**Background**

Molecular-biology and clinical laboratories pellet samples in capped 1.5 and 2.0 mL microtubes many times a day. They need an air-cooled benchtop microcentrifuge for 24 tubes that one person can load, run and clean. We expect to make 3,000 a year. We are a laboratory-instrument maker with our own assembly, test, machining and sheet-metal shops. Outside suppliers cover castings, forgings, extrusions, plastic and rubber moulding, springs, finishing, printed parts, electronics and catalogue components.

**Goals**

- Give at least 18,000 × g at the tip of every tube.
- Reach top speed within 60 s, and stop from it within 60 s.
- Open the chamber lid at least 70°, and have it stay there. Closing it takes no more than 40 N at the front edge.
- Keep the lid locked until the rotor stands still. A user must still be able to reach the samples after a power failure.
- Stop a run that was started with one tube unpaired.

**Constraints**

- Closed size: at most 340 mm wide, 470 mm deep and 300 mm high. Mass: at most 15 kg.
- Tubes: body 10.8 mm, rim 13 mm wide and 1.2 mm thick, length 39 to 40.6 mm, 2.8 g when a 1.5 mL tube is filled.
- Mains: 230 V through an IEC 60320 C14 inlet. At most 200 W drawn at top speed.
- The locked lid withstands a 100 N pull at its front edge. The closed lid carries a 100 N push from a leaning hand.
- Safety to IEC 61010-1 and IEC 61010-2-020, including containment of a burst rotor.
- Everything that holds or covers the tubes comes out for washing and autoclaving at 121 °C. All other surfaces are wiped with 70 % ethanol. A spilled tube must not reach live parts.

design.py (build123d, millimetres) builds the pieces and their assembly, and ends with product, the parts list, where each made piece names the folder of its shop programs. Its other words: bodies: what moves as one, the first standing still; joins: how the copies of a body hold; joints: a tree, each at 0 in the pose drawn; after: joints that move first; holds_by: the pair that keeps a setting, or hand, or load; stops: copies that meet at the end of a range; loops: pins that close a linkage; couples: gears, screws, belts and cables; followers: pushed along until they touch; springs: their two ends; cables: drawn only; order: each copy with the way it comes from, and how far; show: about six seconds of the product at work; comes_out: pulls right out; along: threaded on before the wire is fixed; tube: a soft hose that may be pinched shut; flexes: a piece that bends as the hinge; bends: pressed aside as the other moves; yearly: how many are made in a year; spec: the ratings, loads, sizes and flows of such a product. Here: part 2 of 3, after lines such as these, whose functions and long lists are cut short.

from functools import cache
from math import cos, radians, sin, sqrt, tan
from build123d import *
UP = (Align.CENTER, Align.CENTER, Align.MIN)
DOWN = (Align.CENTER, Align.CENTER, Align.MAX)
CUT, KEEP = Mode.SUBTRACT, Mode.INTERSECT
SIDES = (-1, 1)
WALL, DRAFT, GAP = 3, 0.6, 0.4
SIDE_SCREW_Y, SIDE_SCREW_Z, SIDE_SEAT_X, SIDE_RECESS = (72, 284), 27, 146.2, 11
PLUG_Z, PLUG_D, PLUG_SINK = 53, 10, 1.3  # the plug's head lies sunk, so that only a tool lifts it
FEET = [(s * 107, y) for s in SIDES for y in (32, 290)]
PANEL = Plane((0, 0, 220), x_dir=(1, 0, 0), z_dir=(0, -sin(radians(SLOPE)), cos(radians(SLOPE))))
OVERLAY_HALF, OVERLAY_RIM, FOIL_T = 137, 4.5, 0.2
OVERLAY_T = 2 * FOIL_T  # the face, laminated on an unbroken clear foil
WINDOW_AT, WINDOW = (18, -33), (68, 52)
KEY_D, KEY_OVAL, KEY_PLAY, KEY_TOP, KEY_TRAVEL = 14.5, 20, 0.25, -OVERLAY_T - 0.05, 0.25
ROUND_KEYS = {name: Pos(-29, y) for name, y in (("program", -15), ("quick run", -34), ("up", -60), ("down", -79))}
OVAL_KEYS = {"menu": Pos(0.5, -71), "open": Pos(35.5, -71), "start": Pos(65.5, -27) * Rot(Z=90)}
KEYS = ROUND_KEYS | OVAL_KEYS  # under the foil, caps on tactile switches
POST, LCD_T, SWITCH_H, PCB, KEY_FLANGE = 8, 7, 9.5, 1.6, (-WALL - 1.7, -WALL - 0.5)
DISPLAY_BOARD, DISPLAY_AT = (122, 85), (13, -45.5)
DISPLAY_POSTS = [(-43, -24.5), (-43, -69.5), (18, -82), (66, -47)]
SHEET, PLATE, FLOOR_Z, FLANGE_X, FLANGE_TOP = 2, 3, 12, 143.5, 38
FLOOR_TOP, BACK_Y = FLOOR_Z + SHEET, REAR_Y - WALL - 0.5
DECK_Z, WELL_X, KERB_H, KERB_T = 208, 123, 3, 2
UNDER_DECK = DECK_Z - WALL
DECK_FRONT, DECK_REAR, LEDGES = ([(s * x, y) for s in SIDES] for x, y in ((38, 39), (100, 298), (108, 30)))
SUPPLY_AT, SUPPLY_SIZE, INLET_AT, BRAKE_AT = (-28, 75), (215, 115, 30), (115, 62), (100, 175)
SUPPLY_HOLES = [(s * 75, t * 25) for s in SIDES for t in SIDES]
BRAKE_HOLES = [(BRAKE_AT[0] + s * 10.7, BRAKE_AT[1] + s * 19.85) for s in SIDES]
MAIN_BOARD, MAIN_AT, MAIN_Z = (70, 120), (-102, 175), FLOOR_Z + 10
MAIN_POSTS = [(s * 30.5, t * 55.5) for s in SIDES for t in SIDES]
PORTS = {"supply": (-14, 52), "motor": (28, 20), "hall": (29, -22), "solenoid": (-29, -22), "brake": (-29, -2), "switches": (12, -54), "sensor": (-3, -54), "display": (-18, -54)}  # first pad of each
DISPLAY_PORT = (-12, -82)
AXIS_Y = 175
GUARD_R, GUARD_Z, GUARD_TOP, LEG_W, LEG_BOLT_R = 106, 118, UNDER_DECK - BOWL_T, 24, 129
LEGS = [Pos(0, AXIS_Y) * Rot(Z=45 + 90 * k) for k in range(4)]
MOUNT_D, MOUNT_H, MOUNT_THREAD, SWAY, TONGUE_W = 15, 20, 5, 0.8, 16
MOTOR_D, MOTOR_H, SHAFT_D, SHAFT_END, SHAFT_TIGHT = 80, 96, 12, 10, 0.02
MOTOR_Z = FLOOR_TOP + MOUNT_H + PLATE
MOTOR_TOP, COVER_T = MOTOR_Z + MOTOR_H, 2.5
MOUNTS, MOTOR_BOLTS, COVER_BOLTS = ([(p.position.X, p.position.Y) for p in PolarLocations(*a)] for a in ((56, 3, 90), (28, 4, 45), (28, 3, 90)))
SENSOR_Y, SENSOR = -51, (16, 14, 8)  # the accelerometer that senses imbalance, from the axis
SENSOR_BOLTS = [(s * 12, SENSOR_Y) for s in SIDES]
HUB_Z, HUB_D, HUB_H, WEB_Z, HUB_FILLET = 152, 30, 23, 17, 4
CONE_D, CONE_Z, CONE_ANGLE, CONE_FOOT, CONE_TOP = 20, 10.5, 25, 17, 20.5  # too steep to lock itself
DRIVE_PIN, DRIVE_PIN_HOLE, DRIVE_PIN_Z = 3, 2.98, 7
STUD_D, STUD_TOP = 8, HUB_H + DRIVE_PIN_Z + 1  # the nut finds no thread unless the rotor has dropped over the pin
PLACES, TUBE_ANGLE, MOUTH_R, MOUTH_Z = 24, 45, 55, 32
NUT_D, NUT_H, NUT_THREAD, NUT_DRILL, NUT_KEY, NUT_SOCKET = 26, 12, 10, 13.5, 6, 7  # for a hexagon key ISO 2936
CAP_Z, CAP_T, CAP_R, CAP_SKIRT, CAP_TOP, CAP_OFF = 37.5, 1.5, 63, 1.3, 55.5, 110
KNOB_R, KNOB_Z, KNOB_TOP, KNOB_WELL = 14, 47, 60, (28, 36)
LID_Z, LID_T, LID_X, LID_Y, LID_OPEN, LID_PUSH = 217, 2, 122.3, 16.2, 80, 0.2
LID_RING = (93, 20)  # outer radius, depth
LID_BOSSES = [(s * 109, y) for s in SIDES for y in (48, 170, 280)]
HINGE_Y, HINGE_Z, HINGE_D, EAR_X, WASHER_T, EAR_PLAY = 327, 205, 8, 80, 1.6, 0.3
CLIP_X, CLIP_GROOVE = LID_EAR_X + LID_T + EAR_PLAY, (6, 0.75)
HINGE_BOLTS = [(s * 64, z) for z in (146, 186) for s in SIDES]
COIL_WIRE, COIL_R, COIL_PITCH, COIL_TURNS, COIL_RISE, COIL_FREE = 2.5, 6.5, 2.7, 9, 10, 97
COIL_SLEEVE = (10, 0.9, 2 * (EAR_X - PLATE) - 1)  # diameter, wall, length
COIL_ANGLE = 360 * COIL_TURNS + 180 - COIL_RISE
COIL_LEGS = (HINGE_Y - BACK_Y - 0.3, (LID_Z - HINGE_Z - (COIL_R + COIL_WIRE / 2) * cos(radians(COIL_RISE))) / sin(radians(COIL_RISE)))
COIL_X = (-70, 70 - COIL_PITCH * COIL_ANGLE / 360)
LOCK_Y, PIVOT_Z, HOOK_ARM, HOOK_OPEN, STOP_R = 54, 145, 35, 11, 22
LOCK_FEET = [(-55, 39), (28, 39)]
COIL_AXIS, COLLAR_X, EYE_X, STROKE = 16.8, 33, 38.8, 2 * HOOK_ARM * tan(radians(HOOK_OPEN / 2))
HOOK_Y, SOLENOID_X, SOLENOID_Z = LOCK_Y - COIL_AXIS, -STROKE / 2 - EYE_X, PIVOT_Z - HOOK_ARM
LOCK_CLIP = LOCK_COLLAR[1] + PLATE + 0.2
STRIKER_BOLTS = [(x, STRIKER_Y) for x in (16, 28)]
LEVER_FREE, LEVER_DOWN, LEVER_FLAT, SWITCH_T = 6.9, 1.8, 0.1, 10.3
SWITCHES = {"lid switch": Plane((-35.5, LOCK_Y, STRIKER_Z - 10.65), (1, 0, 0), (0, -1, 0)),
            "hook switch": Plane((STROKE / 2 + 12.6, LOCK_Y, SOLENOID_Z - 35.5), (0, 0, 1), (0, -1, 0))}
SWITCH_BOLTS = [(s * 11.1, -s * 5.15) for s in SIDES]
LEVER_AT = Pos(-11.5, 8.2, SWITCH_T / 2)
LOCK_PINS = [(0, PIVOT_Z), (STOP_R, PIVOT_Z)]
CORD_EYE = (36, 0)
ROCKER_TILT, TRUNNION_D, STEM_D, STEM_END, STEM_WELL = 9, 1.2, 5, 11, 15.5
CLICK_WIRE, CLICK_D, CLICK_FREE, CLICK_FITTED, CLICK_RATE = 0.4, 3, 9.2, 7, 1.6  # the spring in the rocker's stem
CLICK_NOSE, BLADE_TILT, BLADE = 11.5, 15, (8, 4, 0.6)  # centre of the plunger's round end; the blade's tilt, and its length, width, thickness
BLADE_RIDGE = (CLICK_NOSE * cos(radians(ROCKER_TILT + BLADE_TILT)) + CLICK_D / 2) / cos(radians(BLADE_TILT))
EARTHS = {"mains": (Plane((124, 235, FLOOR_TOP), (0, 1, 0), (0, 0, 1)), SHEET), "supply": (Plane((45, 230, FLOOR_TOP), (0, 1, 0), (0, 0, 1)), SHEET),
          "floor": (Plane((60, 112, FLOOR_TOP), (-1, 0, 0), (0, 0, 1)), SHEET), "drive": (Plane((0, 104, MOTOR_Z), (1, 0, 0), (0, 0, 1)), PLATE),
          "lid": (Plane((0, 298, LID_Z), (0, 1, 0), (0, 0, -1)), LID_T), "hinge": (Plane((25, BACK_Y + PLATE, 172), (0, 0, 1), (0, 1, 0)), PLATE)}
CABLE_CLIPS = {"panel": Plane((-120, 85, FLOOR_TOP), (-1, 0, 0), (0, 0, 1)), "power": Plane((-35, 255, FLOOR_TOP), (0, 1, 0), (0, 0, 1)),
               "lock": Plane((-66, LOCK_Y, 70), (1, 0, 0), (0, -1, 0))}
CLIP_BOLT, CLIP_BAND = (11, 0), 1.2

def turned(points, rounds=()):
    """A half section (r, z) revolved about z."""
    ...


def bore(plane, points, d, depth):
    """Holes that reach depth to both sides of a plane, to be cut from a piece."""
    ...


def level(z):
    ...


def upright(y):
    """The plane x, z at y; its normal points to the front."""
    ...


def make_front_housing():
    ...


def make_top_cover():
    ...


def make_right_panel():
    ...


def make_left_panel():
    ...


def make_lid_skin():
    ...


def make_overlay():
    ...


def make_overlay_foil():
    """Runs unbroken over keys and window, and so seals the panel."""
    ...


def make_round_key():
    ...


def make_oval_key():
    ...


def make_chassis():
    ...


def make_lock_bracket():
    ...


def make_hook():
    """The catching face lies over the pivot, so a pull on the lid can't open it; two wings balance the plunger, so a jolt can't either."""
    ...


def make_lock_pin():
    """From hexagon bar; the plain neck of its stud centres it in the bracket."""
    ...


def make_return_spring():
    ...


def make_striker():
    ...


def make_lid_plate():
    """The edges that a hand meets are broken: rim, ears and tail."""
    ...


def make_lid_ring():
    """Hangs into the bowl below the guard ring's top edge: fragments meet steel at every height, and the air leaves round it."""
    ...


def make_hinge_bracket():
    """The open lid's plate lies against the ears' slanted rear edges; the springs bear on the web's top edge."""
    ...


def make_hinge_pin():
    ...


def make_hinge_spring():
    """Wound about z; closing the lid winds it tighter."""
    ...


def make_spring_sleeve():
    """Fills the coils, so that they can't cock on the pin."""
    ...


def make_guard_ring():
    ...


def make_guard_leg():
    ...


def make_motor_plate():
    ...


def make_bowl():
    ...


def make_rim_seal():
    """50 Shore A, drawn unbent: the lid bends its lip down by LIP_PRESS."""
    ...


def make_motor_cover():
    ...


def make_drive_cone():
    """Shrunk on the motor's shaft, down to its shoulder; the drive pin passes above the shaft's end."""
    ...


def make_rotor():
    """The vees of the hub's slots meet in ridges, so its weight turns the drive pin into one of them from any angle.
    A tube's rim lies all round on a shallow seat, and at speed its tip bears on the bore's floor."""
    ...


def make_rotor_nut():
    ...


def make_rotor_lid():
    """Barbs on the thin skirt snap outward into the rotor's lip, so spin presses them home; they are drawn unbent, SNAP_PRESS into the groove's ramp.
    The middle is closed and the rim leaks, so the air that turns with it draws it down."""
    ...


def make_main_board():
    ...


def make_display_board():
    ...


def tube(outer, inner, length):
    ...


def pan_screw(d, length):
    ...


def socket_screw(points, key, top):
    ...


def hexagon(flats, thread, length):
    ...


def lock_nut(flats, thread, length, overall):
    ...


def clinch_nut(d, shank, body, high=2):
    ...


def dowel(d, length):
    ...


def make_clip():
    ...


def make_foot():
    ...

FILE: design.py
def make_plug():
    with BuildPart() as plug:
        add(turned([(0, 1.5), (6.5, 1.2), (6.5, 0), (4.95, 0), (4.95, PLUG_SINK - WALL), (5.3, PLUG_SINK - WALL - 0.6), (4.45, -9), (3.9, -9), (3.9, 0), (0, 0)], rounds=[(1, 0.6)]))
        with Locations((0, 0, -0.8)), PolarLocations(0, 2, angular_range=180):
            Box(12, 1.4, 9, align=DOWN, mode=CUT)
    return plug.part


def make_mount_plate():
    r, boss = MOUNT_D / 2 - 0.3, MOUNT_THREAD + 1
    return turned([(2, 0), (r, 0), (r, 1.5), (3.2, 1.5), (3.2, boss), (0, boss), (0, MOUNT_THREAD), (2, MOUNT_THREAD)])


def make_mount_rubber():
    half = [(0, MOUNT_THREAD + 1), (3.2, MOUNT_THREAD + 1), (3.2, 1.5), (MOUNT_D / 2, 1.5)]
    return turned(half + [(r, MOUNT_H - z) for r, z in half[::-1]])


def make_sensor():
    with BuildPart() as sensor:
        with BuildSketch():
            RectangleRounded(2 * SENSOR_BOLTS[1][0] + 8, SENSOR[1], 3)
        extrude(amount=2)
        Box(*SENSOR, align=UP)
        add(bore(Plane.XY, [(x, 0) for x, _ in SENSOR_BOLTS], 3.2, 2), mode=CUT)
    return sensor.part


def make_motor():
    """The shaft's lower end lies open in the end shield, where an anvil backs it while the drive cone goes on."""
    r, h = MOTOR_D / 2, MOTOR_H
    with BuildPart() as motor:
        add(turned([(SHAFT_D / 2 + 0.03, 0), (r, 0), (r, 22), (r - 1.5, 22), (r - 1.5, h - 22), (r, h - 22), (r, h), (SHAFT_D / 2 + 0.03, h)], rounds=[(1, 2), (6, 3)]))
        with Locations((-r, 0, 12)):
            Box(10, 22, 12)  # lead outlet
        add([bore(Plane.XY, MOTOR_BOLTS, 5, 10), bore(level(h), COVER_BOLTS, 4, 8)], mode=CUT)
    return motor.part


def make_motor_shaft():
    end, r = HUB_Z - MOTOR_Z, SHAFT_END / 2
    return turned([(0, 1), (SHAFT_D / 2, 1), (SHAFT_D / 2, end - CONE_FOOT), (r, end - CONE_FOOT), (r, end - 0.5), (r - 0.5, end), (0, end)])


def make_solenoid():
    with BuildPart() as solenoid:
        Box(50, 36, 31, align=UP)
        with Locations((0, 0, 2)):
            Box(44, 36, 29, align=UP, mode=CUT)
        with Locations(Plane.YZ * Pos(0, COIL_AXIS)):
            Cylinder(13.8, 44)
            Cylinder(2.1, 50, mode=CUT)
            with Locations((0, 0, -10)):
                Cylinder(6.1, 35, align=UP, mode=CUT)
        add(bore(Plane.XY, SOLENOID_HOLES, 4, 2), mode=CUT)
    return solenoid.part


def make_plunger():
    with BuildPart() as plunger:
        add(turned([(0, -38), (2, -38), (2, -10), (6, -10), (6, COLLAR_X), (7.6, COLLAR_X), (7.6, COLLAR_X + 0.6), (6, COLLAR_X + 0.6), (6, COLLAR_X + 11), (0, COLLAR_X + 11)]))
        with Locations((0, 0, COLLAR_X + 1)):
            Box(12, 3.6, 12, align=UP, mode=CUT)
        add(bore(Plane.XZ, [(0, EYE_X)], 4, 6), mode=CUT)
    return plunger.part


def make_microswitch():
    with BuildPart() as case:
        Box(27.8, 15.9, SWITCH_T, align=UP)
        with Locations(*[LEVER_AT * Pos(0, -0.05, s * (SWITCH_T / 2 - 1.2)) for s in SIDES]):
            Box(3, 2, 2.4)
        with Locations(*[Pos(x, y, SWITCH_T / 2) * Rot(Z=a) for x, y, a in SWITCH_TABS]):
            Box(8, 0.5, 4.8, align=(Align.MAX, Align.CENTER, Align.CENTER))
        with Locations(LEVER_AT):
            Cylinder(0.8, SWITCH_T - 2, mode=CUT)
        add(bore(Plane.XY, SWITCH_BOLTS, 3.1, SWITCH_T), mode=CUT)
    return case.part


def make_switch_lever():
    with BuildPart() as lever:
        Cylinder(0.7, SWITCH_T - 2.2)
        with Locations((25, 0.65)):
            Box(50, 0.5, 4.4)
    return lever.part


def make_key_switch():
    with BuildPart() as body:
        Box(6, 6, 3.5, align=UP)
        with GridLocations(7, 4.5, 2, 2):
            Box(2, 0.7, 0.3, align=UP)
        add(bore(level(3.5), [(0, 0)], 3.6, 2), mode=CUT)
    return body.part


def make_key_button():
    return turned([(0, 1.5 + KEY_TRAVEL), (1.75, 1.5 + KEY_TRAVEL), (1.75, SWITCH_H), (0, SWITCH_H)])


def make_display():
    with BuildPart() as display:
        Box(WINDOW[0] + 6, WINDOW[1] + 5, LCD_T, align=UP)
    return display.part


def make_supply():
    (length, width, high), (x, y, z) = SUPPLY_SIZE, TERMINALS[4]
    with BuildPart() as supply:
        Box(length, width, 1.5, align=UP)
        with Locations((-8.5, 0)):
            Box(length - 17, width, high, align=UP)
        with Locations((x, y)):
            Box(15, 87, 17, align=UP)
            with GridLocations(0, 9.5, 1, 10):
                Box(15, 1.5, 25, align=UP)
        with Locations(*TERMINALS):
            Cylinder(3.3, z, align=DOWN)
        with Locations((-8.5, 0, high)), GridLocations(8, 0, 23, 1):
            Box(4, width - 21, 2, mode=CUT)
        add(bore(Plane.XY, SUPPLY_HOLES, 4, 5), mode=CUT)
    return supply.part


def make_brake_resistor():
    holes = [Vector(p) - BRAKE_AT for p in BRAKE_HOLES]
    with BuildPart() as resistor:
        Box(15, 50, 16, align=UP)
        with Locations(*holes):
            Box(8, 10, 2, align=UP)
        with Locations(Plane.XZ * Pos(0, 8)):
            Cylinder(1.2, 71)
        add(bore(Plane.XY, holes, 3.2, 2), mode=CUT)
    return resistor.part


def make_cable_clip():
    with BuildPart() as clip:
        with BuildSketch(Plane.XZ):
            Rectangle(CLIP_BOLT[0] + 5, 2 * CLIP_BAND, align=Align.MIN)
            with Locations((0, 3 + CLIP_BAND)):
                Circle(3 + CLIP_BAND)
                Circle(3, mode=CUT)
        extrude(amount=5, both=True)
        add(bore(Plane.XY, [CLIP_BOLT], 4.4, 3), mode=CUT)
    return clip.part


def make_inlet():
    tilt = radians(ROCKER_TILT)
    with BuildPart() as inlet:
        with BuildSketch():
            RectangleRounded(31, 51.5, 2)
        extrude(amount=3)
        with BuildSketch():
            RectangleRounded(27.1, 47.1, 2.3)
        extrude(amount=-24)
        with BuildSketch(level(3)):
            Polygon((-12.3, -21.8), (12.3, -21.8), (12.3, -10.2), (7.3, -5.2), (-7.3, -5.2), (-12.3, -10.2), align=None)
        extrude(amount=-16.5, mode=CUT)
        with Locations(*[(x, y, -14) for x, y in INLET_TABS[:3]]):
            Box(2, 4, 15.5, align=UP)
        with Locations(*[(x, y, -24) for x, y in INLET_TABS]):
            Box(0.8, 4.8, 8, align=DOWN)
        with Locations((0, 14, 2)):
            Box(19.2, 13, 16, mode=CUT)
            Box(2 * STEM_END * sin(tilt) + STEM_D * cos(tilt), STEM_D + 1, 2 * STEM_WELL, mode=CUT)  # its end walls stop the rocker's stem
            Cylinder(TRUNNION_D / 2 + 0.03, 16, rotation=(90, 0, 0), mode=CUT)
        with Locations((0, 0.3, 3)):
            Box(23, 7, 1, align=UP)  # fuse drawer
        with BuildSketch(Plane.XZ):
            Polygon((-14.5, -SHEET - 0.1), (-13.2, -9), (13.2, -9), (14.5, -SHEET - 0.1), align=None)
        extrude(amount=4, both=True)
    return inlet.part


def make_rocker():
    with BuildPart() as rocker:
        with BuildSketch(Plane.XZ):
            Polygon((-8.8, 3.2), (0, 1.8), (8.8, 3.2), (8.2, -3), (-8.2, -3), align=None)
        extrude(amount=6.45, both=True)
        Cylinder(TRUNNION_D / 2, 15.5, rotation=(90, 0, 0))
        Cylinder(STEM_D / 2, STEM_END, align=DOWN)
        Cylinder(CLICK_D / 2 + 0.05, STEM_END, align=DOWN, mode=CUT)
    return rocker.part


def make_rocker_plunger():
    with BuildPart() as plunger:
        Cylinder(CLICK_D / 2, CLICK_NOSE - CLICK_FITTED, align=UP)
        Sphere(CLICK_D / 2)
    return plunger.part


def make_contact_blade():
    """The sprung plunger climbs one flank, passes over the fulcrum and throws the rocker down the other."""
    length, wide, t = BLADE
    top = [(x, -abs(x) * tan(radians(BLADE_TILT))) for x in (-length / 2, 0, length / 2)]
    with BuildPart() as blade:
        with BuildSketch(Plane.XZ):
            Polygon(*[(x, z - t) for x, z in top], *top[::-1], align=None)
            with Locations((0, -t / 2)):
                Rectangle(t, STEM_WELL - BLADE_RIDGE - t / 2, align=(Align.CENTER, Align.MAX))
        extrude(amount=wide / 2, both=True)
    return blade.part


def make_earth_lug():
    with BuildPart() as lug:
        Cylinder(4, 0.75, align=UP)
        Box(8, 2.8, 0.75, align=(Align.MIN, Align.CENTER, Align.MIN))
        with Locations(Plane.YZ.offset(7) * Pos(0, 2.2)):
            Cylinder(2.15, 10, align=UP)
        Cylinder(2.15, 2, mode=CUT)
    return lug.part


def make_microtube():
    with BuildPart() as microtube:
        add(turned([(0, -38.8), (1.8, -38.8), (5.2, -20.8), (5.4, 0), (6.5, 0), (6.5, 1.2), (6.2, 1.2), (6.2, 2.4), (0, 2.4)], rounds=[(1, 1.8)]))
        with Locations((0.3, 0, 1.2)):
            Box(17, 4, 1.1, align=UP)  # hinge and tab of the cap
    return microtube.part


# ---- Places

LEG_BOLTS = [((p := (leg * Pos(LEG_BOLT_R, 0)).position).X, p.Y) for leg in LEGS]
SUPPLY = Plane((SUPPLY_AT[0], BACK_Y - SHEET, SUPPLY_AT[1]), (1, 0, 0), (0, -1, 0))
INLET = Plane((INLET_AT[0], BACK_Y, INLET_AT[1]), (-1, 0, 0), (0, 1, 0))
INLET_TABS = [(-7, -15.5), (7, -15.5), (0, -11.5), (-4, 10.5), (4, 10.5), (-4, 17.5), (4, 17.5)]  # L, N, earth, then the switch
TERMINALS = [(98, 9.5 * k - 49.75, 19.5) for k in range(9)]  # of the supply: L, N, earth, three minus, three plus
SWITCH_TABS = [(-9, -15.9, -90), (21.8, -1.5, 0), (21.8, 4.5, 0)]  # tip and heading: common, normally open, normally closed
SOLENOID = Plane((SOLENOID_X, LOCK_Y, SOLENOID_Z), (1, 0, 0), (0, -1, 0))
SOLENOID_HOLES = [(s * 14, 0) for s in SIDES]
BORES = [Rot(Z=90 + k * 360 / PLACES) * Pos(MOUTH_R, 0, MOUTH_Z) * Rot(Y=-TUBE_ANGLE) for k in range(PLACES)]
AXIS, HUB = Plane((0, AXIS_Y, 0)), Pos(0, AXIS_Y, HUB_Z)
MAIN, DISPLAY = Plane((*MAIN_AT, MAIN_Z)), PANEL.offset(-WALL - POST)
HINGE = Plane((0, HINGE_Y, HINGE_Z), (0, 0, -1), (1, 0, 0))
ROCKER = INLET.location * Pos(0, 14, 2)
ROCKER_OFF = Plane(ROCKER * Rot(Y=-ROCKER_TILT))
LUGS = {name: Plane(plane.location * Pos(0, 0, 0.5)) for name, (plane, _) in EARTHS.items()}


def on(plane, points, z=0, flip=False):
    """Places at points of a plane, z above it; flip turns them over."""
    return [plane.location * (p if isinstance(p, Location) else Pos(p)) * Pos(0, 0, z) * Rot(X=180 * flip) for p in points]


def at_sides(y, x, flip=False):
    return [on(Plane((s * x, y, SIDE_SCREW_Z), (0, 1, 0), (s, 0, 0)), [(0, 0)], flip=flip)[0] for s in SIDES]


def copies_at(places, piece):
    return [place * piece for place in places]


if __name__ == "__main__":
    m5, m4, m3 = pan_screw(5, 8), pan_screw(4, 8), pan_screw(3, 5)
    nut5, nut4, nut3, washer4, clip = clinch_nut(5, 6.4, 8.7), clinch_nut(4, 5.4, 7.9), clinch_nut(3, 4.2, 6.3, 1.5), tube(8, 4.3, 0.5), make_clip()
    assembly = Compound(children=[
        Pos() * make_chassis(),  # Chassis-1
        Pos() * make_front_housing(),  # Front housing-1
        Pos() * make_top_cover(),  # Top cover-1
        Pos() * make_left_panel(),  # Left panel-1
        Pos() * make_right_panel(),  # Right panel-1
        *copies_at([p for y in SIDE_SCREW_Y for p in at_sides(y, SIDE_SEAT_X)], m4),  # Side screw
        *copies_at([p for y in SIDE_SCREW_Y for p in at_sides(y, FLANGE_X - SHEET, True)], nut4),  # Side nut
        *copies_at(on(level(DECK_Z), DECK_FRONT + DECK_REAR), m4),  # Deck screw
        *copies_at(on(level(UNDER_DECK - SHEET), DECK_FRONT + DECK_REAR, flip=True), nut4),  # Deck nut
        *copies_at(on(level(DECK_Z), LEDGES), pan_screw(3, 8)),  # Ledge screw
        *copies_at(on(level(UNDER_DECK), LEDGES), turned([(1.5, 0), (2, 0), (2, -4), (1.5, -4)])),  # Ledge insert
        *copies_at(on(level(FLOOR_Z), FEET), make_foot()),  # Foot
        *copies_at(on(level(FLOOR_Z - 3.4), FEET, flip=True), m5),  # Foot screw
        *copies_at(on(level(FLOOR_TOP), FEET), nut5),  # Foot nut
        upright(0).location * Pos(0, PLUG_Z, -PLUG_SINK) * make_plug(),  # Release plug-1
        PANEL.offset(-FOIL_T).location * make_overlay(),  # Overlay-1
        PANEL.offset(-OVERLAY_T).location * make_overlay_foil(),  # Overlay foil-1
        *copies_at(on(PANEL, ROUND_KEYS.values()), make_round_key()),  # Round key
        *copies_at(on(PANEL, OVAL_KEYS.values()), make_oval_key()),  # Oval key
        *copies_at(on(DISPLAY, KEYS.values()), make_key_switch()),  # Key switch
        *copies_at(on(DISPLAY, KEYS.values()), make_key_button()),  # Key button
        DISPLAY.location * Pos(WINDOW_AT) * make_display(),  # Display-1
        DISPLAY.location * Pos(*DISPLAY_AT, -PCB) * make_display_board(),  # Display board-1
        *copies_at(on(DISPLAY, DISPLAY_POSTS), hexagon(5.5, 3, POST)),  # Display post
        *copies_at(on(DISPLAY, DISPLAY_POSTS, -PCB, True), m3),  # Display screw
        *copies_at(on(PANEL, DISPLAY_POSTS, -OVERLAY_T - 0.04), socket_screw([(0, -6), (1.5, -6), (1.5, -1.86), (3.36, 0), (0, 0)], 2, 0)),  # Panel screw
        INLET.location * make_inlet(),  # Mains inlet-1
        ROCKER_OFF.location * make_rocker(),  # Mains rocker-1
        ROCKER_OFF.location * Pos(0, 0, -CLICK_FITTED) * tube(CLICK_D, CLICK_D - 2 * CLICK_WIRE, CLICK_FITTED),  # Rocker spring-1
        ROCKER_OFF.location * Pos(0, 0, -CLICK_NOSE) * make_rocker_plunger(),  # Rocker plunger-1
        ROCKER * Pos(0, 0, -BLADE_RIDGE) * make_contact_blade(),  # Contact blade-1
        *copies_at([plane.location * Pos(0, 0, -t) for plane, t in EARTHS.values()], turned([(0, 0), (2, 0), (2, 7.5), (1.55, 8), (0, 8)])),  # Earth stud
        *copies_at([plane.location for plane, _ in EARTHS.values()], washer4),  # Earth washer
        *copies_at([lug.location for lug in LUGS.values()], make_earth_lug()),  # Earth lug
        *copies_at([lug.location * Pos(0, 0, 0.75) for lug in LUGS.values()], hexagon(7, 4, 3.2)),  # Earth nut
        *copies_at([plane.location for plane in CABLE_CLIPS.values()], make_cable_clip()),  # Cable clip
        *copies_at([p for plane in CABLE_CLIPS.values() for p in on(plane, [CLIP_BOLT], 2 * CLIP_BAND)], m4),  # Clip screw
        *copies_at([p for plane in CABLE_CLIPS.values() for p in on(plane, [CLIP_BOLT], -SHEET, True)], nut4),  # Clip nut
        Pos(*BRAKE_AT, FLOOR_TOP) * make_brake_resistor(),  # Brake resistor-1
        *copies_at(on(level(FLOOR_TOP + 2), BRAKE_HOLES), pan_screw(3, 6)),  # Resistor screw
        *copies_at(on(level(FLOOR_Z), BRAKE_HOLES, flip=True), nut3),  # Resistor nut
        SUPPLY.location * make_supply(),  # Power supply-1
        *copies_at(on(SUPPLY, SUPPLY_HOLES, -SHEET, True), pan_screw(4, 6)),  # Supply screw
        MAIN.location * make_main_board(),  # Main board-1
        *copies_at(on(MAIN, MAIN_POSTS, FLOOR_Z - MAIN_Z), tube(4.2, 3, MAIN_Z - FLOOR_Z)),  # Board standoff
        *copies_at(on(MAIN, MAIN_POSTS, PCB), m3),  # Board screw
        *copies_at(on(AXIS, MOUNTS, FLOOR_TOP) + on(AXIS, MOUNTS, FLOOR_TOP + MOUNT_H, True), make_mount_plate()),  # Isolator plate
        *copies_at(on(AXIS, MOUNTS, FLOOR_TOP), make_mount_rubber()),  # Isolator rubber
        *copies_at(on(AXIS, MOUNTS, FLOOR_Z, True), washer4),  # Isolator washer
        *copies_at(on(AXIS, MOUNTS, FLOOR_Z - 0.5, True), pan_screw(4, 6)),  # Isolator screw
        *copies_at(on(AXIS, MOUNTS, MOTOR_Z), washer4),  # Plate washer
        *copies_at(on(AXIS, MOUNTS, MOTOR_Z + 0.5), m4),  # Plate screw
        Pos(0, AXIS_Y, MOTOR_Z - PLATE) * make_motor_plate(),  # Motor plate-1
        Pos(0, AXIS_Y + SENSOR_Y, MOTOR_Z) * make_sensor(),  # Imbalance sensor-1
        *copies_at(on(AXIS, SENSOR_BOLTS, MOTOR_Z + 2), pan_screw(3, 8)),  # Sensor screw
        *copies_at(on(AXIS, SENSOR_BOLTS, MOTOR_Z - PLATE, True), nut3),  # Sensor nut
        Pos(0, AXIS_Y, MOTOR_Z) * make_motor(),  # Motor-1
        Pos(0, AXIS_Y, MOTOR_Z) * make_motor_shaft(),  # Motor shaft-1
        *copies_at(on(AXIS, MOTOR_BOLTS, MOTOR_Z - PLATE, True), tube(10, 5.3, 0.6)),  # Motor washer
        *copies_at(on(AXIS, MOTOR_BOLTS, MOTOR_Z - PLATE - 0.6, True), pan_screw(5, 12)),  # Motor screw
        Pos(0, AXIS_Y, MOTOR_TOP) * make_motor_cover(),  # Motor cover-1
        *copies_at(on(AXIS, COVER_BOLTS, MOTOR_TOP + COVER_T), m4),  # Cover screw
        HUB * make_drive_cone(),  # Drive cone-1
        HUB * Pos(-14, 0, DRIVE_PIN_Z) * Rot(Y=90) * dowel(DRIVE_PIN, 28),  # Drive pin-1
        HUB * make_rotor(),  # Rotor-1
        HUB * Pos(0, 0, HUB_H) * make_rotor_nut(),  # Rotor nut-1
        HUB * make_rotor_lid(),  # Rotor lid-1
        *copies_at([HUB * place for place in BORES], make_microtube()),  # Microtube
        Pos(0, AXIS_Y, GUARD_Z) * make_guard_ring(),  # Guard ring-1
        *copies_at(LEGS, make_guard_leg()),  # Guard leg
        *copies_at(on(level(FLOOR_Z), LEG_BOLTS, flip=True), pan_screw(5, 12)),  # Guard screw
        *copies_at(on(level(FLOOR_TOP + PLATE), LEG_BOLTS), lock_nut(8, 5, 4.7, 6.2)),  # Guard nut
        AXIS.location * make_bowl(),  # Bowl-1
        AXIS.location * make_rim_seal(),  # Rim seal-1
        Pos() * make_lock_bracket(),  # Lock bracket-1
        *copies_at(on(level(FLOOR_TOP + SHEET), LOCK_FEET), nut4),  # Bracket nut
        *copies_at(on(level(FLOOR_Z), LOCK_FEET, flip=True), m4),  # Bracket screw
        *copies_at(on(upright(LOCK_Y), LOCK_PINS), make_lock_pin()),  # Lock pin
        *copies_at(on(upright(LOCK_Y + SHEET), LOCK_PINS, flip=True), lock_nut(10, 6, 5.2, 7)),  # Lock nut
        *copies_at(on(upright(LOCK_Y), LOCK_PINS, LOCK_CLIP), clip),  # Lock clip
        upright(HOOK_Y + PLATE / 2).location * Pos(LOCK_PINS[0]) * make_hook(),  # Hook-1
        SOLENOID.location * make_solenoid(),  # Solenoid-1
        Pos(SOLENOID_X + STROKE, HOOK_Y, SOLENOID_Z) * Rot(Y=90) * make_plunger(),  # Plunger-1
        Pos(SOLENOID_X + 25, HOOK_Y, SOLENOID_Z) * Rot(Y=90) * make_return_spring(),  # Return spring-1
        upright(LOCK_Y - 1.5).location * Pos(STROKE / 2, SOLENOID_Z) * tube(4, 2.4, 24),  # Link pin-1
        *copies_at(on(SOLENOID, SOLENOID_HOLES, -SHEET, True), washer4),  # Solenoid washer
        *copies_at(on(SOLENOID, SOLENOID_HOLES, -SHEET - 0.5, True), pan_screw(4, 5)),  # Solenoid screw
        *copies_at([plane.location for plane in SWITCHES.values()], make_microswitch()),  # Microswitch
        *copies_at([plane.location * LEVER_AT * Rot(Z=LEVER_DOWN) for plane in SWITCHES.values()], make_switch_lever()),  # Switch lever
        *copies_at([p for plane in SWITCHES.values() for p in on(plane, SWITCH_BOLTS, SWITCH_T)], pan_screw(3, 18)),  # Switch screw
        *copies_at([p for plane in SWITCHES.values() for p in on(plane, SWITCH_BOLTS, -SHEET, True)], lock_nut(5.5, 3, 2.4, 4)),  # Switch nut
        Pos() * make_hinge_bracket(),  # Hinge bracket-1
        *copies_at(on(upright(BACK_Y + PLATE), HINGE_BOLTS, flip=True), m5),  # Hinge screw
        *copies_at(on(upright(BACK_Y - SHEET), HINGE_BOLTS), nut5),  # Hinge nut
        HINGE.location * make_hinge_pin(),  # Hinge pin-1
        *copies_at(on(HINGE, [(0, 0, x) for x in COIL_X]), make_hinge_spring()),  # Hinge spring
        HINGE.location * Pos(0, 0, -COIL_SLEEVE[2] / 2) * make_spring_sleeve(),  # Spring sleeve-1
        *copies_at(on(HINGE, [Rot(X=a) * Pos(0, 0, EAR_X + EAR_PLAY / 2) for a in (180, 0)]), tube(16, 8.4, WASHER_T)),  # Hinge washer
        *copies_at(on(HINGE, [Rot(X=a) * Pos(0, 0, CLIP_X) for a in (180, 0)]), clip),  # Hinge clip
        Pos() * make_lid_plate(),  # Lid plate-1
        Pos(0, AXIS_Y, LID_Z - LID_RING[1]) * make_lid_ring(),  # Lid ring-1
        Pos() * make_lid_skin(),  # Lid skin-1
        *copies_at(on(level(LID_Z + LID_T), LID_BOSSES, flip=True), turned([(2, 0), (2.5, 0), (2.5, -6), (2, -6)])),  # Lid insert
        *copies_at(on(level(LID_Z), LID_BOSSES, flip=True), m4),  # Lid screw
        Pos() * make_striker(),  # Striker-1
        *copies_at(on(level(LID_Z - PLATE), STRIKER_BOLTS, flip=True), m4),  # Striker screw
        *copies_at(on(level(LID_Z + LID_T), STRIKER_BOLTS), nut4),  # Striker nut
    ])


def n(name, *span):
    """Names of copies: n("Foot", 4) is Foot-1 to Foot-4, n("Foot", 3, 4) the last two."""
    return [f"{name}-{k}" for k in range(span[0] if len(span) > 1 else 1, span[-1] + 1)]


def put(copies, way, travel=30, **more):
    return {"put": [copies] if isinstance(copies, str) else copies, "from": way, "travel": travel, **more}


def made(material, finish, *names, **more):
    return {name: {"folder": name.lower().replace(" ", "_"), "material": material, "finish": finish, **more} for name in names}


def bought(sold_as, *names, **more):
    return {name: {"bought": sold_as, **more} for name in names}


def thread(male, d, pitch, start, end):
    return {"male": male, "d": d, "pitch": pitch, "from": start, "to": end}


def tapped(d, pitch, points, z0, z1):
    return [thread(False, d, pitch, (*p, z0), (*p, z1)) for p in points]


def spot(plane, x, y, z=0):
    return (plane.location * Pos(x, y, z)).position


def pad(port, k, pitch):
    """Pad k of a connector on the main board; those at the sides run to the front, the others to the right."""
    x, y = PORTS[port]
    return spot(MAIN, x, y - k * pitch, PCB) if abs(x) > 25 else spot(MAIN, x + k * pitch, y, PCB)


def act(name, joint, grip, at, by, curve):
    return {"act": name, "joint": joint, "from": curve[0][0], "to": curve[-1][0], "grip": grip, "at": at, "hold": "Chassis-1", "by": by, "curve": curve, "source": "worked"}


def clipped(name, k, count):
    """The way of lead k of a bundle through a cable clip."""
    place = CABLE_CLIPS[name].location * Pos(0, 0, 3 + CLIP_BAND) * Rot(Y=360 * k / count)
    return [(place * Pos(1.7 * (count > 1), y, 0)).position for y in (7, -7)]


def earth(k):
    return [f"Earth {part}-{k}" for part in ("stud", "washer", "lug", "nut")]


def lead(d, colour, start, *points, body="frame"):
    return {"d": d, "finish": f"{colour} plastic", "through": [[body, start], *[["frame", p] for p in points]]}


ABOVE, BELOW, FRONT, REAR, LEFT, RIGHT = (0, 0, 1), (0, 0, -1), (0, -1, 0), (0, 1, 0), (-1, 0, 0), (1, 0, 0)
OUT, IN = PANEL.z_dir, -PANEL.z_dir
CASE, ZINC, STAINLESS = "#d2cac0 plastic", "zinc steel", "stainless steel"
POWER_ENTRY = ("IEC appliance inlet with switch and fuse, C14, 10 A, snap-in, 2 mm, fuse 5 x 20 T4 A fitted; "
               f"its rocker's compression spring {CLICK_WIRE} x {CLICK_D} x {CLICK_FREE}, free length {CLICK_FREE}, {CLICK_RATE} N/mm")
CAPS = n("Round key", 4) + n("Oval key", 3)
TUBE_AT = Plane(HUB * BORES[0])
LID_GRIP = (0, 32, 234.4)
LID_LOAD, SNAP_PAIR = [*n("Hinge spring", 2), ["Rim seal-1", "Lid plate-1"]], ["Rotor lid-1", "Rotor-1"]
LATCH_PAIR, CLICK_PAIR = ["Hook-1", "Striker-1"], ["Rocker plunger-1", "Contact blade-1"]
KEY_FEEL = ["dome of the bought switch", "foil over the cap"], [[0, 0.2], [0.15, 3.4], [0.22, 2.7], [KEY_TRAVEL, 4.5]]
CAP_GRIP = spot(AXIS, KNOB_R, 0, HUB_Z + KNOB_TOP - 3)
TAB = [spot(INLET, x, y, -31) for x, y in INLET_TABS]
TERMINAL = [spot(SUPPLY, *p) for p in TERMINALS]
LUG = {name: spot(lug, 17, 0, 2.2) for name, lug in LUGS.items()}
AHEAD, OVER, EARTH = Vector(0, -8, 0), Vector(0, 0, 22), "green and yellow"

product = {
    "name": "Benchtop microcentrifuge, 24 x 1.5/2.0 mL",
    "yearly": 3000,
    "pieces": {
        **made("PC-ABS V0", CASE, "Front housing", "Top cover", "Left panel", "Right panel", "Lid skin"),
        **made("ABS", "#ddd6ce plastic", "Round key", "Oval key"),
        **made("PET", "#6c6c6a plastic", "Overlay"),
        **made("PET", "clear", "Overlay foil", flexible=True),
        **made("PP V0", "grey plastic", "Bowl"),
        **made("PP V0", "black plastic", "Motor cover"),
        **made("rubber EPDM", "black rubber", "Rim seal"),
        **made("aluminium 7075-T6", "black anodised aluminium", "Rotor"),
        **made("PSU", "clear", "Rotor lid", flexible=True),
        **made("acetal (POM)", "black plastic", "Spring sleeve"),
        **made("stainless steel 303", STAINLESS, "Drive cone", threads=[thread(True, STUD_D, 1.25, (0, 0, HUB_H), (0, 0, STUD_TOP))]),
        **made("stainless steel 303", STAINLESS, "Rotor nut", threads=tapped(STUD_D, 1.25, [(0, 0)], 0, NUT_THREAD)),
        **made("stainless steel 304", STAINLESS, "Lid plate", "Lid ring", "Hook"),
        **made("galvanised steel DX51D", ZINC, "Chassis", "Lock bracket", "Hinge bracket"),
        **made("mild steel S235", ZINC, "Guard ring", "Guard leg", "Motor plate", "Striker"),
        **made("free-cutting steel 11SMnPb30", ZINC, "Lock pin", "Hinge pin"),
        **made("spring steel", "steel", "Hinge spring", "Return spring"),
        **made("FR4", "green", "Main board", "Display board"),
        **bought("brushless DC motor 24 V 180 W, 15000 rpm, Hall sensors, 80 x 96, shaft 12 with end 10 k5 x 17", "Motor", material="aluminium", finish="aluminium", grams=1400,
                 threads=tapped(5, 0.8, MOTOR_BOLTS, 0, 10) + tapped(4, 0.7, COVER_BOLTS, MOTOR_H, MOTOR_H - 8)),
        **bought("brushless DC motor 24 V 180 W, 15000 rpm, Hall sensors, 80 x 96, shaft 12 with end 10 k5 x 17", "Motor shaft", material="steel", finish="steel", grams=90),

        **bought("rubber buffer mount 15 x 20 M4, 45 Shore A, 25 N/mm, two tapped holes", "Isolator plate", material=ZINC, finish=ZINC, grams=2.6, threads=tapped(4, 0.7, [(0, 0)], 0, MOUNT_THREAD)),
        **bought("rubber buffer mount 15 x 20 M4, 45 Shore A, 25 N/mm, two tapped holes", "Isolator rubber", material="rubber, 45 shore a", finish="black rubber", grams=3.1),
        **bought("potted MEMS accelerometer, 3 axes, 16 g, I2C, 5 V 2 mA, 32 x 14 x 8, with lead", "Imbalance sensor", material="pbt", finish="black plastic", grams=5),
        **bought("open-frame pull solenoid 24 V 20 W, 50 x 36 x 31, stroke 12, without spring", "Solenoid", material=ZINC, finish=ZINC, grams=207, threads=tapped(4, 0.7, SOLENOID_HOLES, 0, 2)),
        **bought("open-frame pull solenoid 24 V 20 W, 50 x 36 x 31, stroke 12, without spring", "Plunger", material="nickel-plated steel", finish="steel", grams=48),
        **bought("V3 microswitch 27.8 x 15.9 x 10.3 with lever 50, 5 A", "Microswitch", material="pbt", finish="black plastic", grams=6.1),
        **bought("V3 microswitch 27.8 x 15.9 x 10.3 with lever 50, 5 A", "Switch lever", material="stainless steel 304", finish=STAINLESS, grams=1),
        **bought("tactile switch 6 x 6 x 9.5, surface mount, 2.6 N", "Key switch", "Key button", material="pa6", finish="black plastic", grams=0.17),
        **bought("backlit segment LCD module 74 x 57 x 7, I2C, 5 V 0.2 W", "Display", material="glass", finish="#5d6b5e plastic", grams=45),
        **bought("enclosed power supply 24 V 200 W, 8.8 A, 215 x 115 x 30", "Power supply", material="aluminium", finish="aluminium", grams=660, threads=tapped(4, 0.7, SUPPLY_HOLES, 0, 4)),
        **bought("aluminium-housed wirewound resistor 10 ohm, 50 x 29 x 16", "Brake resistor", material="aluminium", finish="aluminium", grams=29),
        **bought(POWER_ENTRY, "Mains inlet", material="pa6", finish="black plastic", grams=27),
        **bought(POWER_ENTRY, "Mains rocker", material="pc", finish="red plastic", grams=1.5),
        **bought(POWER_ENTRY, "Rocker plunger", material="pa66", finish="white plastic", grams=0.04),
        **bought(POWER_ENTRY, "Contact blade", material="brass", finish="brass", grams=0.21),
        **bought(POWER_ENTRY, "Rocker spring", material="spring steel", finish="steel", grams=0.09),
        **bought("crimp ring lug M4, 1.5 mm2", "Earth lug", material="copper, tinned", finish="tin", grams=0.6),
        **bought("serrated lock washer M4, DIN 6798 A", "Earth washer", "Solenoid washer", "Isolator washer", "Plate washer", material=ZINC, finish=ZINC),
        **bought("serrated lock washer M5, DIN 6798 A", "Motor washer", material=ZINC, finish=ZINC),
        **bought("spring pin ISO 8752 4 x 24", "Link pin", material="spring steel", finish="steel"),
        **bought("nylon P-clip 6 mm, 10 wide, M4, black", "Cable clip", material="pa6", finish="black plastic", grams=0.6),
        **bought("rubber foot 25 x 12, screw hole M5, 14 kg", "Foot", material="rubber", finish="#55504a rubber", grams=6),
        **bought("hole plug 10 mm, flat head 13, panel 0.8 to 3.2", "Release plug", material="pa66", finish=CASE, grams=0.5),
        **bought("brass hexagon spacer M3 x 8, tapped through", "Display post", material="brass", finish="brass", grams=1.4, threads=tapped(3, 0.5, [(0, 0)], 0, POST)),
        **bought("microcentrifuge tube 1.5 mL with snap cap, filled", "Microtube", material="PP medical", finish="clear", grams=2.8, prop=True),
        **bought("ISO7045 M5x8", "Foot screw", "Hinge screw"),
        **bought("ISO7045 M5x12", "Motor screw", "Guard screw"),
        **bought("ISO7045 M4x8", "Side screw", "Deck screw", "Clip screw", "Plate screw"),
        **bought("ISO7045 M4x6", "Supply screw", "Isolator screw"),
        **bought("ISO7045 M3x8", "Ledge screw"),
        **bought("ISO7045 M3x8", "Sensor screw"),  # with a locking patch, DIN 267-28
        **bought("ISO7045 M4x8", "Cover screw", "Bracket screw", "Striker screw", "Lid screw"),  # with a locking patch, DIN 267-28
        **bought("ISO7045 M3x5", "Display screw", "Board screw"),
        **bought("CLINCH M5", "Foot nut", "Hinge nut"),
        **bought("CLINCH M4", "Side nut", "Deck nut", "Bracket nut", "Striker nut", "Clip nut"),
        **bought("CLINCH M3", "Resistor nut", "Sensor nut"),
        **bought("DIN6799 6", "Lock clip", "Hinge clip"),
        **{name: {"bought": size} for name, size in {
            "Solenoid screw": "ISO7045 M4x5", "Switch screw": "ISO7045 M3x18", "Resistor screw": "ISO7045 M3x6",
            "Panel screw": "ISO10642 M3x6", "Lid insert": "INSERT M4x6", "Ledge insert": "INSERT M3x4",
            "Board standoff": "STANDOFF M3x10", "Earth stud": "STUD M4x8", "Earth nut": "ISO4032 M4", "Switch nut": "ISO10511 M3",
            "Guard nut": "ISO7040 M5", "Lock nut": "ISO7040 M6", "Hinge washer": "NYLON M8", "Drive pin": "ISO2338 3x28"}.items()},
    },
    "bodies": {
        "frame": ["Chassis-1"],
        "lid": ["Lid plate-1", "Lid ring-1", "Lid skin-1", "Striker-1", *n("Lid insert", 6), *n("Lid screw", 6), *n("Striker screw", 2), *n("Striker nut", 2), *earth(5)],
        "hook": ["Hook-1"], "rocker": ["Mains rocker-1", "Rocker spring-1"], "rocker plunger": ["Rocker plunger-1"],
        "plunger": ["Plunger-1", "Link pin-1", "Return spring-1"],  # only the spring's outer end goes with it
        "drive": ["Motor plate-1", "Motor-1", "Motor cover-1", *n("Motor screw", 4), *n("Motor washer", 4), *n("Cover screw", 3), *n("Isolator plate", 4, 6),
                  *n("Plate screw", 3), *n("Plate washer", 3), *earth(4), "Imbalance sensor-1", *n("Sensor screw", 2), *n("Sensor nut", 2)],
        "spindle": ["Motor shaft-1", "Drive cone-1", "Drive pin-1"],
        "rotor": ["Rotor-1", *n("Microtube", 2, PLACES)],  # every tube slides out as the first does
        "rotor nut": ["Rotor nut-1"], "rotor lid": ["Rotor lid-1"], "tube": ["Microtube-1"],
        **{name: [lever] for name, lever in zip(SWITCHES, n("Switch lever", 2))},
        **{f"{name} key": [cap, button] for name, cap, button in zip(KEYS, CAPS, n("Key button", 7))},
    },
    "joins": [
        *[[c, "Chassis-1", "press"] for c in n("Side nut", 4) + n("Foot nut", 4) + n("Hinge nut", 4) + n("Deck nut", 3, 4) + n("Board standoff", 4)
          + n("Earth stud", 3) + n("Clip nut", 2) + n("Resistor nut", 2)],
        *[[c, "Lock bracket-1", "press"] for c in n("Deck nut", 2) + n("Bracket nut", 2) + ["Clip nut-3"]],
        *[[c, "Lid plate-1", "press"] for c in n("Striker nut", 2) + ["Earth stud-5"]],  # of the hardened kind, for stainless sheet
        *[[c, "Motor plate-1", "press"] for c in n("Sensor nut", 2) + ["Earth stud-4"]], ["Earth stud-6", "Hinge bracket-1", "press"],
        *[[c, "Front housing-1", "press"] for c in n("Ledge insert", 2)],  # set in hot
        *[[c, "Lid skin-1", "press"] for c in n("Lid insert", 6)],  # set in hot
        *[[c, "Guard ring-1", "weld"] for c in n("Guard leg", 4)],  # MIG, down both edges
        ["Lid ring-1", "Lid plate-1", "weld"],  # TIG, in stitches round the inside
        *[[c, "Display board-1", "solder"] for c in n("Key switch", 7) + ["Display-1"]],
        *[[cap, button, "rests"] for cap, button in zip(CAPS, n("Key button", 7))],
        *[[c, "Rotor-1", "rests"] for c in n("Microtube", 2, PLACES)],
        ["Overlay foil-1", "Front housing-1", "glue"], ["Overlay-1", "Overlay foil-1", "glue"], ["Release plug-1", "Front housing-1", "snap"], ["Mains inlet-1", "Chassis-1", "snap"],
        ["Rim seal-1", "Bowl-1", "press"], ["Drive cone-1", "Motor shaft-1", "press"], ["Drive pin-1", "Drive cone-1", "press"], ["Link pin-1", "Plunger-1", "press"],
    ],
    "joints": [
        {"name": "hook", "type": "hinge", "on": "frame", "moves": "hook", "at": (0, HOOK_Y, PIVOT_Z), "axis": REAR, "range": [0, HOOK_OPEN]},
        {"name": "plunger", "type": "slide", "on": "frame", "moves": "plunger", "at": (SOLENOID_X, HOOK_Y, SOLENOID_Z), "axis": LEFT, "range": [0, STROKE]},
        {"name": "lid", "type": "hinge", "on": "frame", "moves": "lid", "at": HINGE.origin, "axis": LEFT, "range": [-LID_PUSH, LID_OPEN], "after": {"open key": KEY_TRAVEL},
         "holds_by": LATCH_PAIR},  # to open, the key has the solenoid draw the hook; in closing, the striker pushes it aside
        # The drive floats on all three mounts and swings every way, until its tongue meets the lock bracket
        {"name": "sway", "type": "hinge", "on": "frame", "moves": "drive", "at": spot(AXIS, *MOUNTS[0], FLOOR_TOP + MOUNT_H / 2), "axis": LEFT, "range": [-SWAY, SWAY], "flexes": "Isolator rubber-1"},
        {"name": "spin", "type": "hinge", "on": "drive", "moves": "spindle", "at": (0, AXIS_Y, MOTOR_TOP), "axis": ABOVE},
        {"name": "rotor lid", "type": "slide", "on": "rotor", "moves": "rotor lid", "at": HUB.position, "axis": ABOVE, "range": [0, CAP_OFF], "comes_out": True,
         "after": {"hook": HOOK_OPEN, "lid": LID_OPEN}, "holds_by": "hand"},  # once off the rotor; on it, its barbs hold it
        {"name": "rotor nut", "type": "screw", "on": "spindle", "moves": "rotor nut", "at": HUB.position, "axis": ABOVE, "pitch": 1.25, "range": [0, 2880], "comes_out": True,
         "after": {"hook": HOOK_OPEN, "lid": LID_OPEN, "rotor lid": CAP_OFF}},
        {"name": "rotor", "type": "slide", "on": "spindle", "moves": "rotor", "at": HUB.position, "axis": ABOVE, "range": [0, 45], "comes_out": True,
         "after": {"hook": HOOK_OPEN, "lid": LID_OPEN, "rotor lid": CAP_OFF, "rotor nut": 2880}, "holds_by": "hand"},
        {"name": "tube", "type": "slide", "on": "rotor", "moves": "tube", "at": TUBE_AT.origin, "axis": TUBE_AT.z_dir, "range": [0, 75], "comes_out": True,
         "after": {"hook": HOOK_OPEN, "lid": LID_OPEN, "rotor lid": CAP_OFF}},
        {"name": "mains", "type": "hinge", "on": "frame", "moves": "rocker", "at": ROCKER.position, "axis": ABOVE, "range": [0, 2 * ROCKER_TILT]},
        {"name": "rocker plunger", "type": "slide", "on": "rocker", "moves": "rocker plunger", "at": spot(ROCKER_OFF, 0, 0, -CLICK_FITTED), "axis": ROCKER_OFF.z_dir, "range": [-0.2, 0.8]},
        *[{"name": name, "type": "hinge", "on": "frame", "moves": name, "at": (plane.location * LEVER_AT).position, "axis": plane.z_dir, "range": [LEVER_FLAT - LEVER_DOWN, LEVER_FREE - LEVER_DOWN]}
          for name, plane in SWITCHES.items()],
        *[{"name": f"{name} key", "type": "slide", "on": "frame", "moves": f"{name} key", "at": (PANEL.location * at).position, "axis": IN, "range": [0, KEY_TRAVEL]}
          for name, at in KEYS.items()],
    ],
    "stops": [{"joint": "lid", "at": LID_OPEN, "between": ["Lid plate-1", "Hinge bracket-1"]}, {"joint": "lid", "at": -LID_PUSH, "between": ["Striker-1", "Lock bracket-1"]},
              *[{"joint": "hook", "at": at, "between": ["Hook-1", "Lock pin-2"]} for at in (0, HOOK_OPEN)],
              *[{"joint": "mains", "at": at, "between": ["Mains rocker-1", "Mains inlet-1"]} for at in (0, 2 * ROCKER_TILT)]],
    "loops": [{"between": ["hook", "plunger"], "type": "slot", "at": (STROKE / 2, HOOK_Y, SOLENOID_Z), "axis": REAR, "along": (STROKE / 2, 0, -HOOK_ARM)}],
    "couples": [{"follows": "plunger", "drive": "hook", "ratio": STROKE / HOOK_OPEN, "between": ["Link pin-1", "Hook-1"]}],  # the hook's tail carries the plunger against its spring
    "followers": [{"joint": "hook", "between": LATCH_PAIR, "toward": -1}, {"joint": "rocker plunger", "between": CLICK_PAIR, "toward": -1},
                  {"joint": "lid switch", "between": ["Switch lever-1", "Striker-1"], "toward": 1}, {"joint": "hook switch", "between": ["Switch lever-2", "Link pin-1"], "toward": 1}],
    "bends": [["Rim seal-1", "Lid plate-1"], SNAP_PAIR],
    "springs": [
        {"copy": "Rocker spring-1", "from": ["rocker", ROCKER.position], "to": ["rocker plunger", spot(ROCKER_OFF, 0, 0, -CLICK_FITTED)]},
        {"copy": "Return spring-1", "from": ["frame", (SOLENOID_X + 25, HOOK_Y, SOLENOID_Z)], "to": ["plunger", (SOLENOID_X + COLLAR_X + STROKE, HOOK_Y, SOLENOID_Z)]},
        *[{"copy": copy, "from": ["frame", spot(HINGE, COIL_R, -COIL_LEGS[0], x)],
           "to": ["lid", (HINGE.location * Rot(Z=COIL_ANGLE) * Pos(COIL_R, COIL_LEGS[1], x + COIL_PITCH * COIL_ANGLE / 360)).position]} for copy, x in zip(n("Hinge spring", 2), COIL_X)],
    ],
    "cables": [  # those on tabs end in fully insulated receptacles
        *[lead(2.4, colour, TAB[k], TAB[k] + AHEAD, TAB[k + 3] + AHEAD, TAB[k + 3]) for k, colour in enumerate(("brown", "blue"))],
        *[lead(2.4, colour, TAB[k + 5], TAB[k + 5] + AHEAD, TERMINAL[k] + AHEAD * 1.5, TERMINAL[k]) for k, colour in enumerate(("brown", "blue"))],
        lead(2.4, EARTH, TAB[2], TAB[2] + AHEAD, LUG["mains"] + (0, 8, 3), LUG["mains"]),
        lead(2.4, EARTH, TERMINAL[2], TERMINAL[2] + AHEAD * 2, LUG["supply"] + (3, 10, 10), LUG["supply"]),
        lead(2.4, EARTH, LUG["drive"], LUG["drive"] + (12, 0, 2), (34, 110, 22), LUG["floor"], body="drive"),
        lead(2.4, EARTH, LUG["lid"], (3, HINGE_Y - 7, HINGE_Z + 7), (30, HINGE_Y - 8, HINGE_Z + 3), LUG["hinge"] + (0, 1, 8), LUG["hinge"], body="lid"),
        *[lead(2.6, colour, TERMINAL[6 - 2 * k], TERMINAL[6 - 2 * k] + AHEAD * 2.5, (10, 260, 40 - 4 * k), *clipped("power", 2 * k, 4)[::-1], (-62, 236, 42 - 3 * k),
               pad("supply", k, 5.08) + (8, 12, 18 - 3 * k), pad("supply", k, 5.08) + (0, 11, 5), pad("supply", k, 5.08) + (0, 4, 4)) for k, colour in enumerate(("red", "black"))],
        *[lead(1.8, "orange", (BRAKE_AT[0], BRAKE_AT[1] + 35.5 * s, FLOOR_TOP + 8), (82, BRAKE_AT[1] + 42 * s, 26), (70, 220, 26 + 2 * k), (20, 254, 24 + 2 * k), *clipped("power", 2 * k + 1, 4)[::-1],
               (-62, 232, 46 + 2 * k), (-110, 200, 54 + 2 * k), pad("brake", k, 2.5) + OVER, pad("brake", k, 2.5)) for k, s in enumerate(SIDES)],
        *[lead(2.6, colour, (-45, AXIS_Y + 8 - 4 * k, MOTOR_Z + 12), (-55, AXIS_Y + 10 - 4 * k, MOTOR_Z + 14), pad("motor", k, 5.08) + (14, 0, 8), pad("motor", k, 5.08) + (4, 0, 4), body="drive")
          for k, colour in enumerate(("yellow", "red", "blue"))],
        lead(4, "grey", (-45, AXIS_Y - 7, MOTOR_Z + 12), (-55, AXIS_Y - 10, MOTOR_Z + 16), pad("hall", 2, 2.5) + OVER, pad("hall", 2, 2.5), body="drive"),
        *[lead(1.4, colour, spot(SOLENOID, -20 + 3 * k, -13.8, COIL_AXIS), *clipped("lock", k, 6), (-84, 46, 52 - 2 * k), (-128, 105, 52 - 2 * k), pad("solenoid", k, 2) + OVER, pad("solenoid", k, 2))
          for k, colour in enumerate(("red", "black"))],
        *[lead(1.2, colour, spot(plane, *SWITCH_TABS[k][:2], SWITCH_T / 2), *[Vector(p) + (0, 0, 1.5 * k) for p in way], *clipped("lock", 2 + 2 * j + k, 6),
               (-84, 48, 56 + 1.3 * (2 * j + k)), (-100, 100, 50 + 1.3 * (2 * j + k)), pad("switches", 2 * j + k, 2) + OVER, pad("switches", 2 * j + k, 2))
          for j, (plane, way) in enumerate(zip(SWITCHES.values(), ([(-14, 42, 152), (-48, 44, 140), (-90, 46, 135), (-86, 46, 92)], [(34, 40, 92), (24, 36, 80), (-55, 44, 84)])))
          for k, colour in enumerate(("white", "violet"))],
        lead(3, "grey", spot(AXIS, 0, SENSOR_Y - SENSOR[1] / 2, MOTOR_Z + 5), (-8, 111, 46), (-40, 114, 52), (-80, 118, 54), pad("sensor", 1.5, 2.5) + OVER, pad("sensor", 1.5, 2.5), body="drive"),
        lead(4, "grey", spot(DISPLAY, *DISPLAY_PORT, -PCB), spot(DISPLAY, *DISPLAY_PORT, -30), (-70, 8, 110), (-118, 50, 40), *clipped("panel", 0, 1),
             (-118, 106, 36), pad("display", 1.5, 2.5) + OVER * 1.2, pad("display", 1.5, 2.5)),
        # The release cord is knotted round the plug's fingers and comes out with it; both ends of its slack are drawn fast
        {"d": 1.5, "finish": "red cord", "through": [["hook", (CORD_EYE[0], HOOK_Y, PIVOT_Z - 1.5)], ["frame", (CORD_EYE[0], 28, 115)], ["frame", (12, 22, 66)], ["frame", (0, 12, PLUG_Z)], ["frame", (0, PLUG_SINK, PLUG_Z)]]},
    ],
    "order": [
        put("Chassis-1", ABOVE), put(n("Foot nut", 4), ABOVE), put(n("Hinge nut", 4), FRONT), put(n("Deck nut", 3, 4), BELOW, 10),
        put(["Side nut-1", "Side nut-3"], RIGHT), put(["Side nut-2", "Side nut-4"], LEFT), put(n("Board standoff", 4) + n("Earth stud", 3) + n("Clip nut", 2) + n("Resistor nut", 2), BELOW),
        put(n("Foot", 4), BELOW), put(n("Foot screw", 4), BELOW), put(["Mains inlet-1", "Mains rocker-1", "Rocker spring-1", *CLICK_PAIR], REAR, 50),
        *[put(n(part, 3), ABOVE) for part in ("Earth washer", "Earth lug", "Earth nut")],
        put("Power supply-1", ABOVE, 200, path=[(0, -26, 0), (0, 0, 200)]), put(n("Supply screw", 4), REAR), put("Main board-1", ABOVE), put(n("Board screw", 4), ABOVE),
        put(["Brake resistor-1", *n("Cable clip", 2)], ABOVE), put(n("Resistor screw", 2) + n("Clip screw", 2), ABOVE),
        put(n("Isolator plate", 6) + n("Isolator rubber", 3), ABOVE), put(n("Isolator washer", 3), BELOW), put(n("Isolator screw", 3), BELOW),
        {"group": "drive", "steps": [put("Motor plate-1", BELOW), put([earth(4)[0], *n("Sensor nut", 2)], BELOW), *[put(part, ABOVE) for part in earth(4)[1:]],
                                     put("Imbalance sensor-1", ABOVE), put(n("Sensor screw", 2), ABOVE),
                                     {"group": "motor", "steps": [put(["Motor shaft-1", "Motor-1"], ABOVE),
                                                                  {"group": "cone", "steps": [put("Drive cone-1", ABOVE), put("Drive pin-1", RIGHT, 60)]}, put("@cone", ABOVE)]},
                                     put("@motor", ABOVE), put(n("Motor washer", 4), BELOW), put(n("Motor screw", 4), BELOW)]},
        put("@drive", ABOVE, 200), put(n("Plate washer", 3), ABOVE, 170), put(n("Plate screw", 3), ABOVE, 170),
        {"group": "guard", "steps": [put("Guard ring-1", ABOVE), put(n("Guard leg", 4), BELOW, 60)]}, put("@guard", ABOVE, 200, path=[(0, -4, 0), (0, 0, 200)]),
        put(n("Guard screw", 4), BELOW), put(n("Guard nut", 4), ABOVE),
        {"group": "lock", "steps": [
            put("Lock bracket-1", ABOVE), put(n("Deck nut", 2), BELOW, 10), put(n("Bracket nut", 2), ABOVE, 10), put("Clip nut-3", REAR), put(n("Lock pin", 2), FRONT), put(n("Lock nut", 2), REAR),
            put(n("Microswitch", 2) + n("Switch lever", 2) + ["Cable clip-3"], FRONT), put(n("Switch screw", 4) + ["Clip screw-3"], FRONT), put(n("Switch nut", 4), REAR),
            {"group": "actuator", "steps": [put("Plunger-1", FRONT), put("Return spring-1", LEFT, 80), put("Solenoid-1", LEFT, 80), put("Hook-1", RIGHT), put("Link pin-1", FRONT)]},
            put("@actuator", FRONT, 50), put(n("Solenoid washer", 2), REAR), put(n("Solenoid screw", 2), REAR), put(n("Lock clip", 2), BELOW, 12)]},
        put("@lock", FRONT, 80), put(n("Bracket screw", 2), BELOW),
        put("Bowl-1", ABOVE, 120), put("Motor cover-1", ABOVE, 100), put(n("Cover screw", 3), ABOVE, 100),
        put("Left panel-1", LEFT, 60), put("Right panel-1", RIGHT, 60), put("Side screw-3", LEFT), put("Side screw-4", RIGHT),
